**Kick-off: ISO profile pneumatic cylinder, size 40, stroke 100**

Our machine builders push, clamp and position work with double-acting air cylinders and buy them in. We want our own, interchangeable with any ISO 15552 cylinder of this size. Plan for 8,000 a year at a factory cost of no more than €35 each.

Fixed by the standard and by existing machines:
- 205 ±0.7 mm over the two mounting faces; no wider than 58 mm.
- At each end, four M6 mounting threads reaching 16 mm deep on a 38 mm square, and a 35 d11 centring boss.
- Rod thread M12 x 1.25, 24 mm long, its shoulder 30 ±1.4 mm ahead of the front face when retracted.
- Stroke 100 mm, +2/0.
- Two G1/4 ports.

What the users need:
- At 6 bar, at least 650 N out and 550 N back, after friction.
- Working pressure to 10 bar; no lasting deformation at 20 bar.
- A 5 kg load arriving at 0.5 m/s must be slowed at 10 m/s² or less on average, at both ends. The braking must be adjustable under pressure, and the adjuster must not be able to fly out.
- Cylinders stand in rows, so ports and adjusters share one face and no adjuster stands above it.
- Customers slide in their own magnetic position sensors, made for 6 mm T-slots, and set them anywhere along the stroke.
- Up to 30 N of side load at the rod's tip, fully extended.
- Dry filtered air, -10 to +70 °C, dust and occasional splashes.
- No more than 1.4 kg, because many ride on moving axes.
- Wearing parts replaceable with ordinary hand tools.

Processes and suppliers are open. Please come back with a layout, the sizing behind it, and a plain list of what still needs testing.

# The design

I start with the forces. A 40 mm bore has 1,257 mm², so 6 bar pushes with 754 N. If friction takes a tenth, 679 N is left. The rod's size decides the return. A 20 mm rod leaves 942 mm², or 565 N, and about 509 N after friction: too little. A 12 mm rod leaves no shoulder behind its M12 thread. With 16 mm the ring area is 1,056 mm², giving 633 N and about 570 N after friction.

At 10 bar each cap is pushed off with 1,257 N. That is small, so stiffness, threads and air passages will set most of the walls.

**Two bolts on one axis**

The mounting threads sit on a 38 mm square, exactly where the screws that hold the caps want to be. The middles of the sides are needed for ports and sensors. So one screw does both jobs: its long head, 10 mm in diameter, carries an M6 thread inside, and its M6 shank goes into the barrel. The mounting thread is then steel and survives repeated refitting.

At 10 N m a screw pulls with about 10 / (0.2 x 0.006) = 8.3 kN. The air takes 314 N of that. A mounting bolt tightened to 6 N m pulls the head outwards with 5 kN, so at least 3.3 kN still seats it.

For the barrel I weigh a round tube with tie rods against an extruded profile. Tie rods would fit, but the tube then needs separate brackets for the sensors. A profile brings four screw lobes and the T-slots in one piece, and the cost aim settles it. It has to be non-magnetic for the sensors, so it is aluminium 6063-T6, anodised. The section fits a 54 mm square, with two slots on each side. The tube's thinnest wall under pressure, at a slot's rounded corner, is about 2.9 mm: 1 N/mm² x 20 / 2.9 = 7 N/mm² at 10 bar. The extrusion already has 5 mm holes in the lobes, ready for the M6 tap, so nothing is drilled: the barrel is sawn, faced, countersunk, tapped, honed and anodised.

**Caps that are full of passages**

Each cap is 27 mm thick, which leaves 151 mm for the barrel. Iron caps are too heavy: a 54 x 54 x 27 block is 79 cm³, and with a third of it cut away two still weigh 0.75 kg. The rod adds 0.3 kg, and the barrel, piston and screws don't fit in what is left of 1.4 kg. I use aluminium A356.

Milling both caps from bar wastes metal and time at 16,000 a year. Pressure die casting is quick, but there are 16 mm of solid metal between the top face and the cushion pocket, just where the port and the valve drillings run. Pores there would leak. A fed gravity die fills such sections soundly, and T6 treatment gives strength. The casting has drafted side reliefs, which let sensors slide into the slots, and a hollow below that leaves 4 mm to the pocket. Spigot, boss, bores, end faces and top face are machined.

The spigot is 39.9 mm in the 40 mm bore. Its O-ring has 2 mm of cord in a 1.6 mm gap, a squeeze of 20%.

**Stopping 5 kg without a knock**

A rubber pad alone, even if it gave its whole 3 mm, would mean 0.5² / (2 x 0.003) = 42 m/s². So I brake with trapped air. A 20 mm plunger on each side of the piston enters a lip seal in the cap and closes the main way out. From full diameter to the end it travels 18.5 mm, so the mean is 0.5² / (2 x 0.0185) = 6.8 m/s².

The trapped air has to hold the drive as well as the load. At 6 bar that is 754 + 5 x 6.8 = 788 N on the 942 mm² between plunger and bore, or 8.4 bar on average. At 10 bar it is 1,291 N, or 13.7 bar. Peaks go higher, which is why the 20 bar proof matters.

The air escapes through a 1.5 mm drilling and past a brass needle in a 2 mm seat. The needle has three turns from shut to open. A stainless ring, pressed in and staked, stops it from coming out. Fully open, its head is 0.5 mm below the cap's top.

With a fixed seal, fresh air would first act only on the rear plunger: 0.6 x 314 = 188 N. The seal therefore floats 0.5 mm in its groove, and incoming air lifts it and passes round the outside. Notches in the 3 mm polyurethane bumper spread that air over the piston.

**Piston and rod**

A closed magnet ring needs a piston that opens. Two halves turned from aluminium 6061-T6 close round a bonded ferrite ring. The hub of one bears on the floor of the other, so the magnet isn't squeezed. The guide half's rim backs an acetal wear band. Two U-cups face away from each other.

Everything is clamped against the rod's shoulder: front plunger (the sleeve), piston, then the rear plunger (the spear), which is also the nut. At 18 N m on M10 x 1.25 it clamps with about 9 kN. The smallest contact is the sleeve on the rod's shoulder, 68 mm², at 133 N/mm², or 151 N/mm² with the thrust at 10 bar added. 6061-T6 yields at about 275 N/mm², but at 70 °C it outgrows the steel and tightens the clamp; that rise must still be worked out.

Side load is worst when extended. The rod's tip is then 154 mm from the middle of the bush, and the wear band 52 mm behind it. The bush carries 30 x (154 + 52) / 52 = 119 N, or 0.5 N/mm² on its 16 x 16 mm. Oil-filled bronze suits that and dry air.

The rod is C45 bar, bought ground to f7, hard chromed and polished. Only its ends are turned, threaded and milled.

Seals, O-rings, bush, magnet, wear band and rod nut are bought. The cap screws are cold headed, since 64,000 a year pays for the tools. Sleeve, spear, needles and retainers are turned from bar; bumpers and labels are cut on steel-rule dies.

**Assembly**

The bush and rod seal go into the front cap. Both caps get cushion seal, O-ring, needle and retainer, and are staked. Each piston half gets its U-cup and O-ring. On the rod I stack sleeve, bumper, guide half, magnet, band and rear half, and tighten the spear, with its own bumper and threadlocker. The piston enters the greased bore; the barrel's 30° lead-in opens to 41.4 mm and gathers the seals' 40.8 mm lips. The front cap slides over the rod, the rear cap follows, and eight screws are tightened crosswise. Nut and label come last.

**Check against the brief**

- Cost: not costed, so €35 isn't shown. The profile barrel, cast caps and bought rod bar serve it, but every part and the assembly must be priced before release.
- Length and width: 205 mm at nominal size, with the tolerances of barrel and caps still to be added up against ±0.7 mm; width met, 54 mm against 58 mm.
- Mountings: met. The thread ends 16.3 mm below the face. Its first 3.8 mm are recess and key socket, so short bolts hold poorly: the instructions must give a least bolt length and the 6 N m. The bosses are 34.8 mm, within d11.
- Rod end: met, M12 x 1.25, 24 mm long including a 2.5 mm relief, shoulder at 30 mm, or 29.4 mm with the bumper pressed in, where 28.6 mm is the least.
- Ports: met, two G1/4 with 12.5 mm of full thread.
- Stroke: met at nominal size, 100.4 mm between touching bumpers. I estimate that each gives 0.3 to 0.6 mm under thrust, so the total can reach 101.6 mm. From 101 mm, the middle of the tolerance, it could reach 102.2 mm, just over the limit. With 100.4 mm, 0.4 mm is left at each limit for the tolerances of barrel, caps, piston and bumpers, which I still have to add up, and the stroke is still to be tested.
- Force: 754 and 633 N before friction; to be tested after it.
- Pressure: to be tested. At 20 bar the barrel sees 14 N/mm² and each screw 628 N, but the caps need a proof test, and the braking peak at 10 bar supply must be measured.
- Braking: 6.8 m/s² by geometry at both ends; to be tested with the needles set. The needle's O-ring seals it while it is turned under pressure. The retainer stops it from coming out, but the staking needs a push-out test.
- One face: ports and needles share it. A head as long as the retainer's seat is deep would be level with the top when fully open, and some would stand above it. Head length and seat depth are each held to ±0.1 mm, 0.2 mm together, so I make the head 0.5 mm shorter: a fully open needle stays at least 0.3 mm below the top, and the key keeps its 3 mm. The height is still to be tested.
- Sensors: slots run the barrel's whole length; fit and switching to be tested.
- Side load: bush pressure is low; wear to be tested.
- Temperature, dust and splashes: polyurethane and nitrile seals and a wiper are chosen for them; to be tested. The rod's machined ends are bare steel and need oil.
- Mass: met, about 1.2 kg of the 1.4 kg allowed.
- Service: met for the rod, piston and cushion seals and the wear band, with 6 and 10 mm hexagon keys, 13 and 18 mm spanners and a seal pick. Missed for the rod bush, which needs a press and a sizing mandrel, and for the needles' O-rings, which are shut in behind the staked retainers. I therefore plan to sell both caps as spares with these parts fitted, to be changed with the same keys and spanners; that makes the repair dearer. Whether it will do is a question for our machine builders, who haven't answered yet. I expect the rod seal to wear first.

Two more weak spots stay open. Under each cap screw's head 8.3 kN rests on 38 mm², about 217 N/mm², which is at or a little above the casting's yield. Before release the seat must be widened, or the torques of cap screw and mounting bolt lowered, and settling must be checked. The needle beside the port leaves room for a sealing ring of 18 mm and no more; I have yet to hear from the users whether their fittings keep within that, or the needle must move. Only air pressure holds the piston at its ends, and that I don't accept: a raised load would drop when the supply fails. Wherever a load can fall, the machine needs a pilot-operated check valve right in the port that carries it, slim enough to leave the needle free for its key, and a way to let the trapped air off. The cylinder's instructions must demand both; how fast the load still sinks has to be tested.

design.py (build123d, millimetres) builds the pieces and their assembly, and ends with product, the parts list, where each made piece names the folder of its shop programs. Its other words: bodies: what moves as one, the first standing still; joins: how the copies of a body hold; joints: a tree, each at 0 in the pose drawn; holds_by: the pair that keeps a setting, or hand, or load; stops: copies that meet at the end of a range; order: each copy with the way it comes from, and how far; show: about six seconds of the product at work; set: formed after fitting; comes_out: pulls right out; part_of: the larger machine; yearly: how many are made in a year; spec: the ratings, loads, sizes and flows of such a product.

FILE: design.py
"""Double-acting profile air cylinder, ISO 15552, bore 40, stroke 100, with adjustable cushions and a magnet piston."""
from math import cos, pi, radians, tan

from build123d import *


# ISO 15552 faces
BORE, STROKE, ROD = 40, 100, 16
LENGTH = 105 + STROKE
TRAVEL = STROKE + 0.4  # between touching bumpers; each gives up to 0.6 under thrust, and the tolerance is +2/0
PATTERN, MOUNT_DEPTH = 38, 16
CORNERS = [(x * PATTERN / 2, y * PATTERN / 2) for x in (-1, 1) for y in (-1, 1)]
BOSS = 35 - 0.2  # d11 once painted
FRONT_BOSS = 21.5
REAR_BOSS, REAR_EDGE = 4, 0.5
ROD_OUT = 30  # cap face to rod shoulder
NOSE, FINE_PITCH, NOSE_LENGTH = 12, 1.25, 24  # ISO 4395, M12 x 1.25
PORT, PORT_PITCH, PORT_DRILL, PORT_DEPTH = 13.16, 1.337, 11.8, 12.5  # ISO 228, G1/4
TAP_LEAD = 2.5  # pitches by which a tap's tip goes past the full thread

# Caps: z = 0 is the seat of the barrel, +z is outward, +y is up
WIDTH, CORNER, CAP, EDGE = 54, 8, 27, 0.8
TOP = WIDTH / 2
SIDE_TAPER, RELIEF_TAPER, DRAFT = 1, 1.5, 3
RELIEF, RELIEF_FLOOR = 24, 22.3
RIB, RIB_TIP, RIB_LENGTH = 8.5, 6, 24
BOSS_EDGE, BOSS_ROOT = 1.2, 0.2  # the root clears the broken edge of a mounting's 35 H11 recess
PORT_X, PORT_Z, PORT_MOUTH = 5, 12, 13.8
PORT_TAPPED, PORT_DRILLED = 16.5, 18.6  # the tap's lead runs out into the pocket
HOLLOW, HOLLOW_DEPTH = (21, 19), 12  # cored out from below
SPIGOT, SPIGOT_LENGTH, SPIGOT_LEAD = BORE - 0.1, 8, 0.6
CAP_RING, CAP_GROOVE, CAP_GROOVE_Z = (36, 2), (36.8, 2.7), -5.5  # O-ring, and its groove's root and width
MOUTH, MOUTH_LIP, CUSHION_GROOVE, THROAT = 24, 1.5, (28, 7), 21  # the cushion seal's housing
POCKET, POCKET_START, FRONT_POCKET, REAR_POCKET = 22, 3.5, 19, 21  # sleeve and spear stay clear while a bumper gives
BUSH, BUSH_GRIP, BUSH_LENGTH, ROD_HOLE = 20, 0.035, 16, 17  # ISO 2795 bush, r7 outside
BUSH_BORE = ROD + 0.04  # E7 as sold; pressed in on a shouldered sizing mandrel it closes to 16.015, H7
GLAND, GLAND_LEAD = 26, 0.5
GLAND_DEPTH, ROD_SEAL_DEPTH = 12.5, 12
BEAD_GROOVE, BEAD_DEPTH = (28, 2), 5  # holds the rod seal
BOSS_END = CAP + FRONT_BOSS
CUSHION_Z = MOUTH_LIP - SPIGOT_LENGTH

# Cap screws, class 10.9, tightened to 10 N m with threadlocker; a mounting's bolts take 6 N m
SCREW, SCREW_PITCH, SCREW_DRILL = 6, 1, 5
SCREW_CLEAR, SHANK, SHANK_ROOT = 6.6, 20, 0.25
HEAD, HEAD_EDGE, SCREW_KEY, SOCKET_MOUTH = 10, 0.2, 6.1, 7.5
HEAD_LENGTH, SCREW_SOCKET = 23, 3.5
HEAD_TAPPED, HEAD_DRILLED = MOUNT_DEPTH + TAP_LEAD * SCREW_PITCH, 20
COUNTERBORE, COUNTERBORE_DEPTH = 10.5, HEAD_LENGTH + 0.3

# Cushion valves: depths count down from the cap's top
NEEDLE_X, NEEDLE_Z = -7.5, 7.5  # leaves the port a flat seat for a sealing ring of 18
RETAINER, RETAINER_HOLE, DISH, STAKE, STAKE_DEPTH = 8, 4.2, 6.4, 8.5, 0.3
RETAINER_DEPTH, RETAINER_GRIP, STAKE_LIP = 3.5, 0.04, 0.4  # pressed in, then staked
NEEDLE_BORE, NEEDLE_BORE_DEPTH, NEEDLE_MOUTH = 6, 8.5, 6.5
NEEDLE, NEEDLE_PITCH, NEEDLE_DEPTH = 4, 0.5, 13.5
NEEDLE_TAPPED = NEEDLE_DEPTH + TAP_LEAD * NEEDLE_PITCH
SEAT, SEAT_DEPTH, SEAT_DRILLED = 2, 15.5, 21
BYPASS, BYPASS_Y, BYPASS_MOUTH = 1.5, 14, 3.6  # its mouth reaches past the bumper
NEEDLE_HEAD, NEEDLE_KEY, NEEDLE_SOCKET = 4, 2.05, 3
NEEDLE_IN, NEEDLE_OUT = 1, 0.5  # travel from the setting as drawn
COLLAR, COLLAR_LENGTH = NEEDLE_BORE - 0.15, 2.8
NEEDLE_RING, NEEDLE_GROOVE = (4.2, 1), (4.4, 1.4)
NEEDLE_NECK, NEEDLE_THREAD = (3.2, 1), 4.5
STEM, TIP, TIP_ANGLE = 2.6, 1, 15
RETAINER_D, RETAINER_LENGTH = RETAINER + RETAINER_GRIP, RETAINER_DEPTH - STAKE_DEPTH
RETAINER_EDGE = STAKE_LIP + RETAINER_GRIP / 2
COLLAR_DEPTH = RETAINER_DEPTH + NEEDLE_OUT
NEEDLE_TOP = RETAINER_DEPTH - 0.5  # keeps a fully open needle below the cap's top; both lengths are held to 0.1
COLLAR_LAND = (COLLAR_LENGTH - NEEDLE_GROOVE[1]) / 2
THREAD_TOP = -COLLAR_LENGTH - NEEDLE_NECK[1]
THREAD_END = THREAD_TOP - NEEDLE_THREAD
CONE_Z = COLLAR_DEPTH + NEEDLE_IN - SEAT_DEPTH + (STEM - SEAT) / 2 / tan(radians(TIP_ANGLE))
TIP_Z = CONE_Z - (STEM - TIP) / 2 / tan(radians(TIP_ANGLE))

# Barrel
BARREL = LENGTH - 2 * CAP
TUBE, LOBE = 46, 11
SLOT_MOUTH, SLOT_Y, FIN = 5.5, 8.25, 1.5  # T-slots for 6 mm cylinder sensors
SLOT, LIP = 6.5, 1.2  # inside the slots
LEAD_IN, LEAD_ANGLE = 1.2, 30
BARREL_THREAD, SCREW_MOUTH = 18, 6.4
BARREL_TAPPED = BARREL_THREAD + TAP_LEAD * SCREW_PITCH
LEAD_MOUTH = BORE + 2 * LEAD_IN * tan(radians(LEAD_ANGLE))
LABEL, LABEL_FILM, LABEL_CORNER, LABEL_START = (15, 50), 0.1, 1.5, 3

# Piston and cushions; a groove is (diameter, width), an O-ring (bore, cord)
BUMPER, BUMPER_THICK, NECK = 33, 3, 17
VENTS, VENT_WIDTH, VENT_ROOT = 6, 3, 21
PISTON = BARREL - 2 * SPIGOT_LENGTH - TRAVEL - 2 * BUMPER_THICK
HALF = PISTON / 2
LAND, FLANGE, FLANGE_THICK = 39, 36.5, 2
CUP_GROOVE, CUP_WIDTH = (32, 6), 5.5
CUP_END = HALF - FLANGE_THICK
CUP_START = CUP_END - CUP_GROOVE[1]
BAND, BAND_SEAT, BAND_WIDTH = BORE - 0.1, 36, 8
MAGNET, MAGNET_BORE, MAGNET_WIDTH = 33, 21, 5
RING_PLAY = 0.2  # of band and magnet in their grooves
HUB, HUB_END, BAND_END = MAGNET_BORE - RING_PLAY, (MAGNET_WIDTH + RING_PLAY) / 2, (BAND_WIDTH + RING_PLAY) / 2
MAGNET_ROOM, RIM_END = MAGNET + 2 * RING_PLAY, BAND_END - 0.1  # the rim stays clear, so that the hub takes the clamp
TAIL, PISTON_RING, PISTON_GROOVE = 12, (12, 1.5), (14.4, 2.1)
PISTON_RING_Z = (BAND_END + HALF) / 2
PLUNGER, PLUNGER_LENGTH, PLUNGER_NOSE, SLEEVE_CHAMFER = 20, 28, (17, 3), 0.5
SPEAR_KEY, SPEAR_SOCKET, SPEAR_THREAD, SPEAR_DRILLED = 10.1, 6, 14, 19.2
SPEAR_TAPPED = SPEAR_THREAD + TAP_LEAD * FINE_PITCH
LIP_PRESS = 0.4  # how far a seal's lip stands into its mate when free

# Rod: z = 0 is the shoulder behind the nose
ROD_D = ROD - 0.025  # f7: the bar is bought ground, hard chromed and polished
FLATS, FLATS_ROUND, FLATS_LENGTH, ROD_LEAD = 13, 14.8, 6, 1.2
ROD_CHAMFER, CENTRE_DEPTH = 1, 2.5
NOSE_ROUND = 2
NOSE_RELIEF = (10.2, 2.5)
TAIL_D, TAIL_LENGTH = TAIL - 0.03, PLUNGER_LENGTH + PISTON - 1
STUD, STUD_LENGTH, STUD_RELIEF = 10, 15, (8.2, 2.5)
PISTON_X = -LENGTH + CAP + SPIGOT_LENGTH + BUMPER_THICK + HALF
ROD_LENGTH = ROD_OUT - (PISTON_X + HALF + PLUNGER_LENGTH)
TAIL_END = -ROD_LENGTH - TAIL_LENGTH
ROD_END = TAIL_END - STUD_LENGTH
NUT_FLATS, NUT_THICK = 18, 6  # ISO 8675
ROD_TURN, NUT_TURN = -20, -6

BREAK = 0.3  # edge break
PILOT_OVER, CHIP_ROOM = 0.05, 0.6  # the pilot hole of a broached socket
CUT = Mode.SUBTRACT


def disc(d, z0, z1, mode=Mode.ADD):
    """Adds or cuts a round step on the axis."""
    with Locations((0, 0, (z0 + z1) / 2)):
        Cylinder(d / 2, abs(z1 - z0), mode=mode)


def cone(d0, z0, d1, z1, mode=Mode.ADD):
    """Adds or cuts a taper on the axis, from z0 up to z1."""
    with Locations((0, 0, (z0 + z1) / 2)):
        Cone(d0 / 2, d1 / 2, z1 - z0, mode=mode)


def rims(piece, *places):
    """The round edges at the given (diameter, z)."""
    return [e for e in piece.edges().filter_by(GeomType.CIRCLE) for d, z in places if (e.arc_center - Vector(0, 0, z)).length + abs(2 * e.radius - d) < 1e-3]


def barrel_section(bore=BORE):
    with BuildSketch() as section:
        for angle in (45, -45):
            Rectangle(2 * WIDTH, LOBE, rotation=angle)
        RectangleRounded(WIDTH, WIDTH, CORNER, mode=Mode.INTERSECT)
        Circle(TUBE / 2)
        with GridLocations(0, 2 * SLOT_Y, 1, 2):
            Rectangle(WIDTH, SLOT + 2 * FIN)
        with GridLocations(TOP + RELIEF_FLOOR - LIP, 2 * SLOT_Y, 2, 2):
            Rectangle(TOP - LIP - RELIEF_FLOOR, SLOT, mode=CUT)
        with GridLocations(WIDTH, 2 * SLOT_Y, 2, 2):
            Rectangle(3 * LIP, SLOT_MOUTH, mode=CUT)
        fillet([v for v in section.vertices() if abs(abs(v.X) - TOP + LIP) > 0.01 and abs(v.Y) > 1], 0.4)
        Circle(bore / 2, mode=CUT)
        with GridLocations(PATTERN, PATTERN, 2, 2):
            Circle(SCREW_DRILL / 2, mode=CUT)
    return section.sketch


def make_barrel():
    with BuildPart() as barrel:
        extrude(barrel_section(), BARREL)
        cone(LEAD_MOUTH, 0, BORE, LEAD_IN, CUT)
        cone(BORE, BARREL - LEAD_IN, LEAD_MOUTH, BARREL, CUT)
        with Locations(-Plane.XY, Plane.XY.offset(BARREL)), GridLocations(PATTERN, PATTERN, 2, 2):
            CounterSinkHole(SCREW / 2, SCREW_MOUTH / 2, BARREL_TAPPED, 2 * LEAD_ANGLE)
    return barrel.part


def cap_block():
    """The square block of both caps, as cast."""
    with BuildPart() as block:
        with BuildSketch(Plane.XZ):
            Trapezoid(WIDTH, CAP, 90 - SIDE_TAPER, align=(Align.CENTER, Align.MIN))
        extrude(amount=TOP, both=True)
        fillet(block.edges().sort_by(SortBy.LENGTH)[:4], CORNER)
        with BuildSketch():  # the reliefs let sensors into the barrel's slots
            with PolarLocations(RELIEF_FLOOR, 2):
                Trapezoid(RELIEF + CORNER * tan(radians(DRAFT)), CORNER, 90 - DRAFT, rotation=90, align=(Align.CENTER, Align.MAX))
        extrude(amount=CAP, taper=-RELIEF_TAPER, mode=CUT)
        fillet([e for e in block.edges() if abs(e.center().Y) < RELIEF / 2 + 1 and 1 < e.center().Z < CAP - 1], EDGE + 0.2)
        fillet(block.edges().group_by(Axis.Z)[-1], EDGE)
        for z, crest, width in ((0, TOP, RIB), (RIB_LENGTH + 1, RELIEF_FLOOR - 1, RIB_TIP)):  # a ramp in each relief
            with BuildSketch(Plane.XY.offset(z)) as ramp:
                Trapezoid(width + 2 * crest * tan(radians(DRAFT)), crest, 90 - DRAFT, rotation=-90, align=(Align.CENTER, Align.MIN))
                fillet(ramp.vertices().group_by(Axis.X)[-1], 1)
                mirror(about=Plane.YZ)
        loft()
        with BuildSketch(Plane.XZ.offset(TOP)):
            with Locations((0, CAP / 2)):
                RectangleRounded(*HOLLOW, 3)
        extrude(amount=-HOLLOW_DEPTH, taper=DRAFT, mode=CUT)
        fillet(block.edges(Select.LAST).group_by(Axis.Y)[-1], 2)
    return block.part


def cap_body(boss_length, boss_edge, pocket_end, staked):
    """What both caps share: boss, spigot, cushion pocket, screw holes, port and cushion valve."""
    top = Plane((0, TOP, 0), x_dir=(1, 0, 0), z_dir=(0, 1, 0))
    with BuildPart() as cap:
        add(cap_block())
        disc(BOSS, CAP, CAP + boss_length)
        fillet(rims(cap, (BOSS, CAP + boss_length)), boss_edge)
        fillet(rims(cap, (BOSS, CAP)), BOSS_ROOT)
        disc(SPIGOT, -SPIGOT_LENGTH, 0)
        chamfer(rims(cap, (SPIGOT, -SPIGOT_LENGTH)), SPIGOT_LEAD)
        disc(BORE, CAP_GROOVE_Z, CAP_GROOVE_Z + CAP_GROOVE[1], CUT)
        disc(CAP_GROOVE[0], CAP_GROOVE_Z, CAP_GROOVE_Z + CAP_GROOVE[1])
        disc(MOUTH, -SPIGOT_LENGTH, CUSHION_Z, CUT)
        disc(CUSHION_GROOVE[0], CUSHION_Z, CUSHION_Z + CUSHION_GROOVE[1], CUT)
        disc(THROAT, CUSHION_Z, POCKET_START, CUT)
        disc(POCKET, POCKET_START, pocket_end, CUT)
        chamfer(rims(cap, (MOUTH, -SPIGOT_LENGTH)), BREAK)
        with Locations((0, 0, CAP)), GridLocations(PATTERN, PATTERN, 2, 2):
            CounterBoreHole(SCREW_CLEAR / 2, COUNTERBORE / 2, COUNTERBORE_DEPTH, CAP)
        with Locations(top), Locations((PORT_X, -PORT_Z)):
            CounterSinkHole(PORT / 2, PORT_MOUTH / 2, PORT_TAPPED, 90)
            Hole(PORT_DRILL / 2, PORT_DRILLED)
        with Locations(top), Locations((NEEDLE_X, -NEEDLE_Z)):
            Hole(RETAINER / 2, RETAINER_DEPTH)
            with Locations((0, 0, -RETAINER_DEPTH)):
                CounterSinkHole(NEEDLE_BORE / 2, NEEDLE_MOUTH / 2, NEEDLE_BORE_DEPTH - RETAINER_DEPTH, 2 * LEAD_ANGLE)
            Hole(NEEDLE / 2, NEEDLE_TAPPED)
            Hole((NEEDLE - NEEDLE_PITCH) / 2, SEAT_DEPTH)
            Hole(SEAT / 2, SEAT_DRILLED)
            if staked:  # a ring punch presses the rim over the retainer's chamfer
                disc(STAKE, -STAKE_DEPTH, 0, CUT)
                disc(RETAINER, -STAKE_DEPTH - STAKE_LIP, -STAKE_DEPTH)
                cone(RETAINER, -STAKE_DEPTH - STAKE_LIP, RETAINER - 2 * STAKE_LIP, -STAKE_DEPTH, CUT)
        with Locations(Location((NEEDLE_X, BYPASS_Y, -SPIGOT_LENGTH), (180, 0, 0))):
            CounterSinkHole(BYPASS / 2, BYPASS_MOUTH / 2, SPIGOT_LENGTH + NEEDLE_Z, 90)
    return cap.part


def make_front_cap(staked=True):
    with BuildPart() as cap:
        add(cap_body(FRONT_BOSS, BOSS_EDGE, FRONT_POCKET, staked))
        disc(BUSH, FRONT_POCKET, FRONT_POCKET + BUSH_LENGTH, CUT)
        disc(ROD_HOLE, FRONT_POCKET, BOSS_END, CUT)
        disc(GLAND, BOSS_END - GLAND_DEPTH, BOSS_END, CUT)
        disc(BEAD_GROOVE[0], BOSS_END - BEAD_DEPTH, BOSS_END - BEAD_DEPTH + BEAD_GROOVE[1], CUT)
        chamfer(rims(cap, (GLAND, BOSS_END), (BUSH, FRONT_POCKET)), GLAND_LEAD)
    return cap.part


def make_rear_cap(staked=True):
    return cap_body(REAR_BOSS, REAR_EDGE, REAR_POCKET, staked)


def make_cap_screw():
    """The head takes a hexagon key, and behind that the M6 bolt of an ISO 15552 mounting."""
    with BuildPart() as screw:
        disc(HEAD, 0, HEAD_LENGTH)
        disc(SCREW, -SHANK, 0)
        fillet(rims(screw, (SCREW, 0)), SHANK_ROOT)
        chamfer(rims(screw, (HEAD, HEAD_LENGTH), (HEAD, 0)), HEAD_EDGE)
        chamfer(rims(screw, (SCREW, -SHANK)), 2 * BREAK)
        with BuildSketch(Plane.XY.offset(HEAD_LENGTH)):
            RegularPolygon(SCREW_KEY / 2, 6, major_radius=False)
        extrude(amount=-SCREW_SOCKET, mode=CUT)
        with Locations((0, 0, HEAD_LENGTH)):
            CounterSinkHole(SCREW / 2, SOCKET_MOUTH / 2, HEAD_TAPPED, 90)
            Hole(SCREW_DRILL / 2, HEAD_DRILLED)
    return screw.part


def make_rod():
    with BuildPart() as rod:
        disc(ROD_D, -ROD_LENGTH, 0)
        disc(NOSE_RELIEF[0], 0, NOSE_RELIEF[1])
        disc(NOSE, NOSE_RELIEF[1], NOSE_LENGTH)
        disc(TAIL_D, TAIL_END, -ROD_LENGTH)
        disc(STUD_RELIEF[0], TAIL_END - STUD_RELIEF[1], TAIL_END)
        disc(STUD, ROD_END, TAIL_END - STUD_RELIEF[1])
        fillet(rims(rod, (NOSE, NOSE_LENGTH)), NOSE_ROUND)
        chamfer(rims(rod, (STUD, ROD_END), (TAIL_D, TAIL_END)), ROD_CHAMFER)
        cone(2 * CENTRE_DEPTH * tan(radians(30)), ROD_END, 0, ROD_END + CENTRE_DEPTH, CUT)
        disc(ROD, -FLATS_LENGTH - ROD_LEAD, 0, CUT)
        cone(ROD_D, -FLATS_LENGTH - ROD_LEAD, FLATS_ROUND, -FLATS_LENGTH)
        disc(FLATS_ROUND, -FLATS_LENGTH, 0)
        with BuildSketch():
            Circle(ROD / 2)
            RegularPolygon(FLATS / 2, 6, major_radius=False, mode=CUT)
        extrude(amount=-FLATS_LENGTH, mode=CUT)
    return rod.part


def piston_end():
    """What both halves share beyond the wear band; z = 0 is the middle of the piston."""
    with BuildPart() as end:
        disc(LAND, BAND_END, CUP_START)
        disc(CUP_GROOVE[0], CUP_START, CUP_END)
        disc(FLANGE, CUP_END, HALF)
        disc(TAIL, BAND_END, HALF, CUT)
        disc(PISTON_GROOVE[0], PISTON_RING_Z - PISTON_GROOVE[1] / 2, PISTON_RING_Z + PISTON_GROOVE[1] / 2, CUT)
        chamfer(rims(end, (FLANGE, HALF), (TAIL, HALF)), BREAK)
    return end.part


def make_piston_half():
    """Its hub carries the magnet and bears on the floor of the guide half."""
    with BuildPart() as half:
        add(piston_end())
        disc(MAGNET - 2 * BREAK, HUB_END, BAND_END)
        disc(HUB, -HUB_END, HUB_END)
        disc(TAIL, -HUB_END, BAND_END, CUT)
        chamfer(rims(half, (HUB, -HUB_END), (TAIL, -HUB_END)), BREAK)
    return half.part


def make_piston_guide_half():
    """Its rim reaches over the magnet and backs the wear band's whole width."""
    with BuildPart() as half:
        add(piston_end())
        disc(BAND_SEAT, -RIM_END, BAND_END)
        disc(MAGNET_ROOM, -RIM_END, HUB_END, CUT)
        disc(TAIL, HUB_END, BAND_END, CUT)
        chamfer(rims(half, (MAGNET_ROOM, -RIM_END), (BAND_SEAT, -RIM_END), (TAIL, HUB_END)), BREAK)
    return half.part


def plunger():
    """The outside of sleeve and spear; z = 0 bears on the piston, and the neck holds the bumper."""
    with BuildPart() as body:
        disc(NECK, 0, BUMPER_THICK)
        disc(PLUNGER, BUMPER_THICK, PLUNGER_LENGTH - PLUNGER_NOSE[1])
        cone(PLUNGER, PLUNGER_LENGTH - PLUNGER_NOSE[1], PLUNGER_NOSE[0], PLUNGER_LENGTH)
    return body.part


def make_cushion_sleeve():
    with BuildPart() as sleeve:
        add(plunger())
        disc(TAIL, 0, PLUNGER_LENGTH, CUT)
        chamfer(rims(sleeve, (TAIL, 0), (TAIL, PLUNGER_LENGTH)), SLEEVE_CHAMFER)
    return sleeve.part


def make_cushion_spear():
    """It is the piston's nut too, tightened to 18 N m."""
    with BuildPart() as spear:
        add(plunger())
        disc(STUD, 0, SPEAR_TAPPED, CUT)
        disc(STUD - FINE_PITCH, 0, SPEAR_DRILLED, CUT)
        chamfer(rims(spear, (STUD, 0)), BREAK)
        with BuildSketch(Plane.XY.offset(PLUNGER_LENGTH)):
            RegularPolygon(SPEAR_KEY / 2, 6, major_radius=False)
        extrude(amount=-SPEAR_SOCKET, mode=CUT)
        disc(SPEAR_KEY + PILOT_OVER, PLUNGER_LENGTH - SPEAR_SOCKET - CHIP_ROOM, PLUNGER_LENGTH, CUT)
    return spear.part


def make_needle():
    """z = 0 is the top of the collar, which the retainer stops."""
    with BuildPart() as needle:
        disc(NEEDLE_HEAD, 0, NEEDLE_TOP)
        disc(COLLAR, -COLLAR_LAND, 0)
        disc(NEEDLE_GROOVE[0], COLLAR_LAND - COLLAR_LENGTH, -COLLAR_LAND)
        disc(COLLAR, -COLLAR_LENGTH, COLLAR_LAND - COLLAR_LENGTH)
        disc(NEEDLE_NECK[0], THREAD_TOP, -COLLAR_LENGTH)
        disc(NEEDLE, THREAD_END, THREAD_TOP)
        disc(STEM, CONE_Z, THREAD_END)
        cone(TIP, TIP_Z, STEM, CONE_Z)
        chamfer(rims(needle, (NEEDLE_HEAD, NEEDLE_TOP), (NEEDLE, THREAD_END)), BREAK)
        with BuildSketch(Plane.XY.offset(NEEDLE_TOP)):
            RegularPolygon(NEEDLE_KEY / 2, 6, major_radius=False)
        extrude(amount=-NEEDLE_SOCKET, mode=CUT)
        disc(NEEDLE_KEY + PILOT_OVER, NEEDLE_TOP - NEEDLE_SOCKET - CHIP_ROOM, NEEDLE_TOP, CUT)
    return needle.part


def make_retainer():
    with BuildPart() as retainer:
        disc(RETAINER_D, -RETAINER_LENGTH, 0)
        chamfer(rims(retainer, (RETAINER_D, -RETAINER_LENGTH)), BREAK)
        chamfer(rims(retainer, (RETAINER_D, 0)), RETAINER_EDGE)
        disc(RETAINER_HOLE, -RETAINER_LENGTH, 0, CUT)
        chamfer(rims(retainer, (RETAINER_HOLE, 0)), (DISH - RETAINER_HOLE) / 2)
    return retainer.part


def make_label():
    with BuildPart() as label:
        with BuildSketch(Plane.XZ):
            RectangleRounded(*LABEL, LABEL_CORNER, align=(Align.CENTER, Align.MIN))
        extrude(amount=-TOP)
        disc(TUBE + 2 * LABEL_FILM, 0, LABEL[1], Mode.INTERSECT)
        disc(TUBE, 0, LABEL[1], CUT)
    return label.part


def make_bumper():
    """Its notches let the air onto the whole piston while it lies on the cap."""
    with BuildPart() as bumper:
        with BuildSketch():
            Circle(BUMPER / 2)
            Circle(NECK / 2, mode=CUT)
            with PolarLocations(BUMPER / 2, VENTS):
                SlotOverall(BUMPER - VENT_ROOT, VENT_WIDTH, mode=CUT)
        extrude(amount=BUMPER_THICK)
    return bumper.part


# Bought parts
def ring(outer, inner, length):
    with BuildPart() as piece:
        disc(outer, 0, length)
        disc(inner, 0, length, CUT)
    return piece.part


def lip_seal(points):
    with BuildPart() as seal:
        with BuildSketch(Plane.XZ):
            Polygon(*points, align=None)
        revolve()
    return seal.part


def make_piston_seal():
    """U-cup; its heel lies on z = 0."""
    inner, outer = CUP_GROOVE[0] / 2, BORE / 2
    return lip_seal([(inner - LIP_PRESS, 0), (outer - 0.3, 0), (outer - 0.3, 2.5), (outer + LIP_PRESS, 5), (outer - 0.6, CUP_WIDTH), (outer - 1.6, 2.8),
                     (inner + 1.6, 2.8), (inner + 0.6, CUP_WIDTH), (inner - LIP_PRESS, 5)])


def make_rod_seal():
    """Sealing lips toward z = 0, wiper and retaining bead toward the mouth."""
    inner, outer, bead = ROD / 2, GLAND / 2, ROD_SEAL_DEPTH - BEAD_DEPTH
    return lip_seal([(inner - LIP_PRESS, 0.8), (inner + 0.8, 0), (inner + 2, 3), (outer - 2, 3), (outer - 1, 0), (outer + LIP_PRESS, 0.5), (outer, 4), (outer, bead),
                     (outer + 0.8, bead + 0.6), (outer + 0.8, bead + BEAD_GROOVE[1]), (outer - 0.2, bead + BEAD_GROOVE[1]), (outer - 0.6, 10), (inner + 2.6, 10), (inner + 2.2, 7.5),
                     (inner + 1.6, 7.5), (inner + 0.7, 10.7), (inner - LIP_PRESS, 10.7), (inner + 0.4, 7), (inner + 0.4, 4)])


def make_cushion_seal():
    """Its back, z = 0, shuts on the groove's wall; incoming air lifts it and passes round it and through the notches."""
    inner, outer, height = PLUNGER / 2, CUSHION_GROOVE[0] / 2 - 0.5, CUSHION_GROOVE[1] - 0.5
    with BuildPart() as seal:
        add(lip_seal([(inner + 0.4, 0), (outer, 0), (outer, height), (inner + 2, height), (inner + 1.6, 3), (inner + 0.8, 5.5), (inner - LIP_PRESS, 5), (inner + 0.4, 2)]))
        with Locations((0, 0, height)), PolarLocations(outer, 6):
            Box(4.4, 4, 3, mode=CUT)
    return seal.part


def make_wear_band():
    with BuildPart() as band:
        add(ring(BAND, BAND_SEAT, BAND_WIDTH))
        chamfer(band.edges().filter_by(GeomType.CIRCLE), BREAK)
        with Locations((0, BORE / 2, BAND_WIDTH / 2)):
            Box(1, BAND_WIDTH, 2 * BAND_WIDTH, rotation=(0, 30, 0), mode=CUT)
    return band.part


def make_o_ring(bore, cord):
    with BuildPart() as o_ring:
        Torus((bore + cord) / 2, cord / 2)
    return o_ring.part


def make_rod_nut():
    corners = NUT_FLATS / cos(radians(30))
    bevel = (corners - NUT_FLATS) / 2 * tan(radians(30))
    with BuildPart() as nut:
        cone(NUT_FLATS, 0, corners, bevel)
        disc(corners, bevel, NUT_THICK - bevel)
        cone(corners, NUT_THICK - bevel, NUT_FLATS, NUT_THICK)
        with BuildSketch():
            RegularPolygon(corners / 2, 6)
        extrude(amount=NUT_THICK, mode=Mode.INTERSECT)
        disc(NOSE, 0, NUT_THICK, CUT)
    return nut.part


def along(x, way=1):
    """A place on the cylinder's axis, with the piece's z along +x or -x and its y up."""
    return Plane((x, 0, TOP), x_dir=(0, way, 0), z_dir=(way, 0, 0)).location


CAPS = [along(-CAP), along(CAP - LENGTH, -1)]
HALVES = [along(PISTON_X), along(PISTON_X, -1)]
VALVES = [cap * Location((NEEDLE_X, TOP, NEEDLE_Z), (-90, 0, 0)) for cap in CAPS]
SCREWS = [cap * Pos(x, y, CAP - COUNTERBORE_DEPTH) for cap in CAPS for x, y in CORNERS]

if __name__ == "__main__":
    screw, needle, retainer, bumper = make_cap_screw(), make_needle(), make_retainer(), make_bumper()
    piston_seal, cushion_seal = make_piston_seal(), make_cushion_seal()
    assembly = Compound(children=[
        along(CAP - LENGTH) * make_barrel(),  # Barrel-1
        CAPS[0] * make_front_cap(),  # Front cap-1
        CAPS[1] * make_rear_cap(),  # Rear cap-1
        *[place * screw for place in SCREWS],  # Cap screw
        *[cap * Pos(0, 0, CAP_GROOVE_Z + CAP_GROOVE[1] / 2) * make_o_ring(*CAP_RING) for cap in CAPS],  # Cap O-ring
        *[cap * Pos(0, 0, CUSHION_Z + CUSHION_GROOVE[1]) * Rot(180, 0, 0) * cushion_seal for cap in CAPS],  # Cushion seal
        *[valve * Pos(0, 0, -COLLAR_DEPTH) * needle for valve in VALVES],  # Cushion needle
        *[valve * Pos(0, 0, -COLLAR_DEPTH - COLLAR_LENGTH / 2) * make_o_ring(*NEEDLE_RING) for valve in VALVES],  # Needle O-ring
        *[valve * Pos(0, 0, -STAKE_DEPTH) * retainer for valve in VALVES],  # Needle retainer
        CAPS[0] * Pos(0, 0, FRONT_POCKET) * ring(BUSH + BUSH_GRIP, BUSH_BORE, BUSH_LENGTH),  # Rod bush-1
        CAPS[0] * Pos(0, 0, BOSS_END - ROD_SEAL_DEPTH) * make_rod_seal(),  # Rod seal-1
        along(ROD_OUT) * Rot(0, 0, ROD_TURN) * make_rod(),  # Piston rod-1
        along(ROD_OUT) * Rot(0, 0, NUT_TURN) * make_rod_nut(),  # Rod nut-1
        HALVES[0] * make_piston_guide_half(),  # Piston guide half-1
        HALVES[1] * make_piston_half(),  # Piston half-1
        *[place * Pos(0, 0, CUP_START) * piston_seal for place in HALVES],  # Piston seal
        *[place * Pos(0, 0, PISTON_RING_Z) * make_o_ring(*PISTON_RING) for place in HALVES],  # Piston O-ring
        *[place * Pos(0, 0, HALF) * bumper for place in HALVES],  # Bumper
        along(PISTON_X - MAGNET_WIDTH / 2) * ring(MAGNET, MAGNET_BORE, MAGNET_WIDTH),  # Magnet ring-1
        along(PISTON_X - BAND_WIDTH / 2) * make_wear_band(),  # Wear band-1
        HALVES[0] * Pos(0, 0, HALF) * make_cushion_sleeve(),  # Cushion sleeve-1
        HALVES[1] * Pos(0, 0, HALF) * make_cushion_spear(),  # Cushion spear-1
        along(CAP - LENGTH + LABEL_START) * make_label(),  # Label-1
    ])


def thread(male, d, pitch, start, end):
    return {"male": male, "d": d, "pitch": pitch, "from": list(start), "to": list(end)}


def made(folder, material, finish, *threads):
    return {"folder": folder, "material": material, "finish": finish, "threads": list(threads)}


def seal(name, finish="#3c7a5a rubber"):
    return {"bought": f"{name}, polyurethane 90 Shore A", "material": "rubber PU", "finish": finish}


def o_ring(size):
    return {"bought": "ORING {}x{}".format(*size), "material": "rubber NBR", "finish": "black rubber"}


def put(names, way, travel):
    return {"put": names.split(", "), "from": list(way), "travel": travel}


def cap_steps(n, cap, inward):
    """Builds cap n with its seals and cushion valve."""
    needle = [{"put": [f"Cushion needle-{n}"]}, put(f"Needle O-ring-{n}", UP, 8)]
    return [{"put": [cap]}, *([put("Rod bush-1", inward, 50), put("Rod seal-1", AHEAD, 20)] if n == 1 else []),
            put(f"Cushion seal-{n}", inward, 15), put(f"Cap O-ring-{n}", inward, 10),
            {"group": f"needle {n}", "steps": needle}, put(f"@needle {n}", UP, 20), put(f"Needle retainer-{n}", UP, 6)]


def half_steps(n, half, outward):
    return [{"put": [half]}, put(f"Piston seal-{n}", outward, 12), put(f"Piston O-ring-{n}", outward, 12)]


AHEAD, BACK, UP = (1, 0, 0), (-1, 0, 0), (0, 0, 1)
CAP_THREADS = [thread(False, PORT, PORT_PITCH, (PORT_X, TOP, PORT_Z), (PORT_X, TOP - PORT_DEPTH, PORT_Z)),
               thread(False, NEEDLE, NEEDLE_PITCH, (NEEDLE_X, TOP - NEEDLE_BORE_DEPTH, NEEDLE_Z), (NEEDLE_X, TOP - NEEDLE_DEPTH, NEEDLE_Z))]
PORTS = [list((cap * Pos(PORT_X, TOP - 2, PORT_Z)).position) for cap in CAPS]
BEHIND_PISTON = [PISTON_X - HALF - BUMPER_THICK / 2, 0, TOP + (BORE + BUMPER) / 4]
NEEDLE_SHUT, NEEDLE_OPEN = -360 * NEEDLE_IN / NEEDLE_PITCH, 360 * NEEDLE_OUT / NEEDLE_PITCH
RATED_BAR, WORKING_BAR = 10, 6
PISTON_AREA, RING_AREA = pi * BORE**2 / 4, pi * (BORE**2 - ROD**2) / 4

product = {
    "name": "Profile air cylinder, ISO 15552, 40 x 100",
    "yearly": 8000,
    "part_of": "automated machine",
    "pieces": {
        "Barrel": made("barrel", "aluminium 6063-T6", "anodised aluminium",
                       *[thread(False, SCREW, SCREW_PITCH, (*xy, z0), (*xy, z1)) for xy in CORNERS for z0, z1 in ((0, BARREL_THREAD), (BARREL, BARREL - BARREL_THREAD))]),
        "Front cap": made("front_cap", "aluminium A356", "#c8c8cc paint", *CAP_THREADS) | {"set": True},
        "Rear cap": made("rear_cap", "aluminium A356", "#c8c8cc paint", *CAP_THREADS) | {"set": True},
        "Cap screw": made("cap_screw", "bolt steel 23MnB4", "zinc steel", thread(True, SCREW, SCREW_PITCH, (0, 0, -SHANK), (0, 0, -SCREW_PITCH)),
                          thread(False, SCREW, SCREW_PITCH, (0, 0, HEAD_LENGTH - SCREW_SOCKET), (0, 0, HEAD_LENGTH - MOUNT_DEPTH))),
        "Piston rod": made("rod", "steel C45", "chrome", thread(True, NOSE, FINE_PITCH, (0, 0, NOSE_LENGTH), (0, 0, NOSE_RELIEF[1])),
                           thread(True, STUD, FINE_PITCH, (0, 0, ROD_END), (0, 0, TAIL_END - STUD_RELIEF[1]))),
        "Piston half": made("piston_half", "aluminium 6061-T6", "aluminium"),
        "Piston guide half": made("piston_guide_half", "aluminium 6061-T6", "aluminium"),
        "Cushion sleeve": made("cushion_sleeve", "aluminium 6061-T6", "aluminium"),
        "Cushion spear": made("cushion_spear", "aluminium 6061-T6", "aluminium", thread(False, STUD, FINE_PITCH, (0, 0, 0), (0, 0, SPEAR_THREAD))),
        "Cushion needle": made("needle", "brass C360", "brass", thread(True, NEEDLE, NEEDLE_PITCH, (0, 0, THREAD_TOP), (0, 0, THREAD_END))),
        "Needle retainer": made("retainer", "stainless steel 303", "stainless steel"),
        "Bumper": made("bumper", "rubber PU", "#d8c078 rubber"),
        "Label": made("label", "PET", "white plastic"),
        "Rod nut": {"bought": "ISO4035 M12x1.25", "finish": "zinc steel"},  # sold as ISO 8675, the same nut with a fine pitch
        "Rod bush": {"bought": "oil-filled sintered bronze bush 16 E7 x 20 r7 x 16, ISO 2795", "material": "sintered bronze", "finish": "bronze"},
        # The magnet is ferrite powder in a plastic, not sintered
        "Magnet ring": {"bought": "bonded ferrite ring magnet 33 x 21 x 5, axially magnetised", "material": "ferrite magnet", "finish": "dark grey plastic", "grams": 9},
        "Wear band": {"bought": "split piston guide ring 40 x 36 x 8, acetal", "material": "acetal (POM)", "finish": "white plastic"},
        "Rod seal": seal("pneumatic rod lip seal with wiper 16 x 26 x 10.7", "#77777c rubber"),
        "Piston seal": seal("pneumatic piston U-cup lip seal 40 x 32 x 5.5"),
        "Cushion seal": seal("pneumatic cushion lip seal with check function 20 x 28 x 7"),  # sold by the size of its groove
        "Cap O-ring": o_ring(CAP_RING),
        "Piston O-ring": o_ring(PISTON_RING),
        "Needle O-ring": o_ring(NEEDLE_RING),
    },
    "bodies": {
        "body": ["Barrel-1"],
        "piston": ["Piston rod-1", "Piston guide half-1", "Piston half-1", "Cushion sleeve-1", "Cushion spear-1", "Magnet ring-1", "Wear band-1",
                   *[f"{name}-{n}" for name in ("Piston seal", "Piston O-ring", "Bumper") for n in (1, 2)]],
        "nut": ["Rod nut-1"],
        "front needle": ["Cushion needle-1", "Needle O-ring-1"],
        "rear needle": ["Cushion needle-2", "Needle O-ring-2"],
    },
    "joins": [["Rod bush-1", "Front cap-1", "press"], ["Rod seal-1", "Front cap-1", "snap"], ["Label-1", "Barrel-1", "glue"],
              ["Needle retainer-1", "Front cap-1", "press"], ["Front cap-1", "Needle retainer-1", "stake"],
              ["Needle retainer-2", "Rear cap-1", "press"], ["Rear cap-1", "Needle retainer-2", "stake"]],
    "joints": [
        {"name": "stroke", "type": "turn-slide", "on": "body", "moves": "piston", "at": [0, 0, TOP], "axis": AHEAD, "range": {"slide": [0, TRAVEL]}, "holds_by": "load"},
        # As delivered the nut is run up to the shoulder; in use it jams against the fork or eye that the user screws on
        {"name": "lock nut", "type": "screw", "on": "piston", "moves": "nut", "at": [ROD_OUT, 0, TOP], "axis": AHEAD, "pitch": FINE_PITCH,
         "range": [0, 360 * NOSE_LENGTH / FINE_PITCH], "comes_out": True, "holds_by": ["Rod nut-1", "Piston rod-1"]},
        *[{"name": f"{end} cushion", "type": "screw", "on": "body", "moves": f"{end} needle", "at": list(valve.position), "axis": UP, "pitch": NEEDLE_PITCH,
           "range": [NEEDLE_SHUT, NEEDLE_OPEN], "holds_by": [f"Needle O-ring-{n}", f"{end.title()} cap-1"]}
          for n, end, valve in zip((1, 2), ("front", "rear"), VALVES)],
    ],
    "stops": [
        {"joint": "stroke.slide", "at": 0, "between": ["Bumper-2", "Rear cap-1"]},
        {"joint": "stroke.slide", "at": TRAVEL, "between": ["Bumper-1", "Front cap-1"]},
        {"joint": "lock nut", "at": 0, "between": ["Rod nut-1", "Piston rod-1"]},
        *[{"joint": f"{end} cushion", "at": angle, "between": [f"Cushion needle-{n}", other]}
          for n, end in ((1, "front"), (2, "rear")) for angle, other in ((NEEDLE_SHUT, f"{end.title()} cap-1"), (NEEDLE_OPEN, f"Needle retainer-{n}"))],
    ],
    "order": [
        {"group": "front cap", "steps": cap_steps(1, "Front cap-1", BACK)},
        {"group": "rear cap", "steps": cap_steps(2, "Rear cap-1", AHEAD)},
        {"group": "front half", "steps": half_steps(1, "Piston guide half-1", AHEAD)},
        {"group": "rear half", "steps": half_steps(2, "Piston half-1", BACK)},
        {"group": "spear", "steps": [{"put": ["Cushion spear-1"]}, put("Bumper-2", AHEAD, 6)]},
        {"group": "piston", "steps": [{"put": ["Piston rod-1"]}, put("Cushion sleeve-1", BACK, 80), put("Bumper-1", BACK, 55), put("@front half", BACK, 50),
                                      put("Magnet ring-1", BACK, 40), put("Wear band-1", BACK, 40), put("@rear half", BACK, 35), put("@spear", BACK, 20)]},
        {"put": ["Barrel-1"]},
        put("@piston", AHEAD, 175),
        put("@front cap", AHEAD, 95),
        put("@rear cap", BACK, 35),
        put("Cap screw-1, Cap screw-2, Cap screw-3, Cap screw-4", AHEAD, 50),
        put("Cap screw-5, Cap screw-6, Cap screw-7, Cap screw-8", BACK, 50),
        put("Rod nut-1", AHEAD, 30),
        put("Label-1", UP, 10),
    ],
    "show": [{"move": {"stroke.slide": TRAVEL - 20}, "seconds": 1}, {"move": {"stroke.slide": TRAVEL}, "seconds": 0.8},
             {"move": {"front cushion": -360, "rear cushion": -360}, "seconds": 1.2},
             {"move": {"stroke.slide": 20}, "seconds": 1}, {"move": {"stroke.slide": 0}, "seconds": 1.2},
             {"move": {"front cushion": 0, "rear cushion": 0}, "seconds": 0.8}],
    "spec": {
        "size": [REAR_BOSS + LENGTH + ROD_OUT + NOSE_LENGTH, WIDTH, WIDTH],
        "grams": 1170,
        "mates": [["Front cap-1", "ISO cylinder front 40"], ["Rear cap-1", "ISO cylinder 40"], ["Piston rod-1", "rod thread M12x1.25"],
                  ["Front cap-1", "G1/4 port"], ["Rear cap-1", "G1/4 port"]],
        # At 6 bar the ring area pulls with newtons, and the whole piston pushes with rated; friction is left out
        "work": [{"drive": "stroke.slide", "by": "fluid", "out": "stroke.slide", "travel": TRAVEL, "newtons": round(WORKING_BAR / 10 * RING_AREA), "rated": round(WORKING_BAR / 10 * PISTON_AREA)}],
        "loads": [{"in": name, "bar": RATED_BAR} for name in ("Barrel-1", "Front cap-1", "Rear cap-1")]
                 + [{"on": "Piston rod-1", "newtons": round(RATED_BAR / 10 * PISTON_AREA), "way": BACK, "at": [ROD_OUT + NOSE_LENGTH, 0, TOP]}],
        "flows": [{"of": "air", "bar": RATED_BAR, "in": PORTS[0], "out": [-LENGTH / 2, 0, TOP + 14], "open": {"stroke.slide": 0}, "bore": 6},
                  {"of": "air", "bar": RATED_BAR, "in": PORTS[1], "out": BEHIND_PISTON, "open": {"stroke.slide": STROKE / 2}, "bore": 6},
                  {"of": "air", "bar": RATED_BAR, "in": BEHIND_PISTON, "out": PORTS[1], "open": {"rear cushion": NEEDLE_OPEN}, "shut": {"rear cushion": NEEDLE_SHUT}}],
    },
}
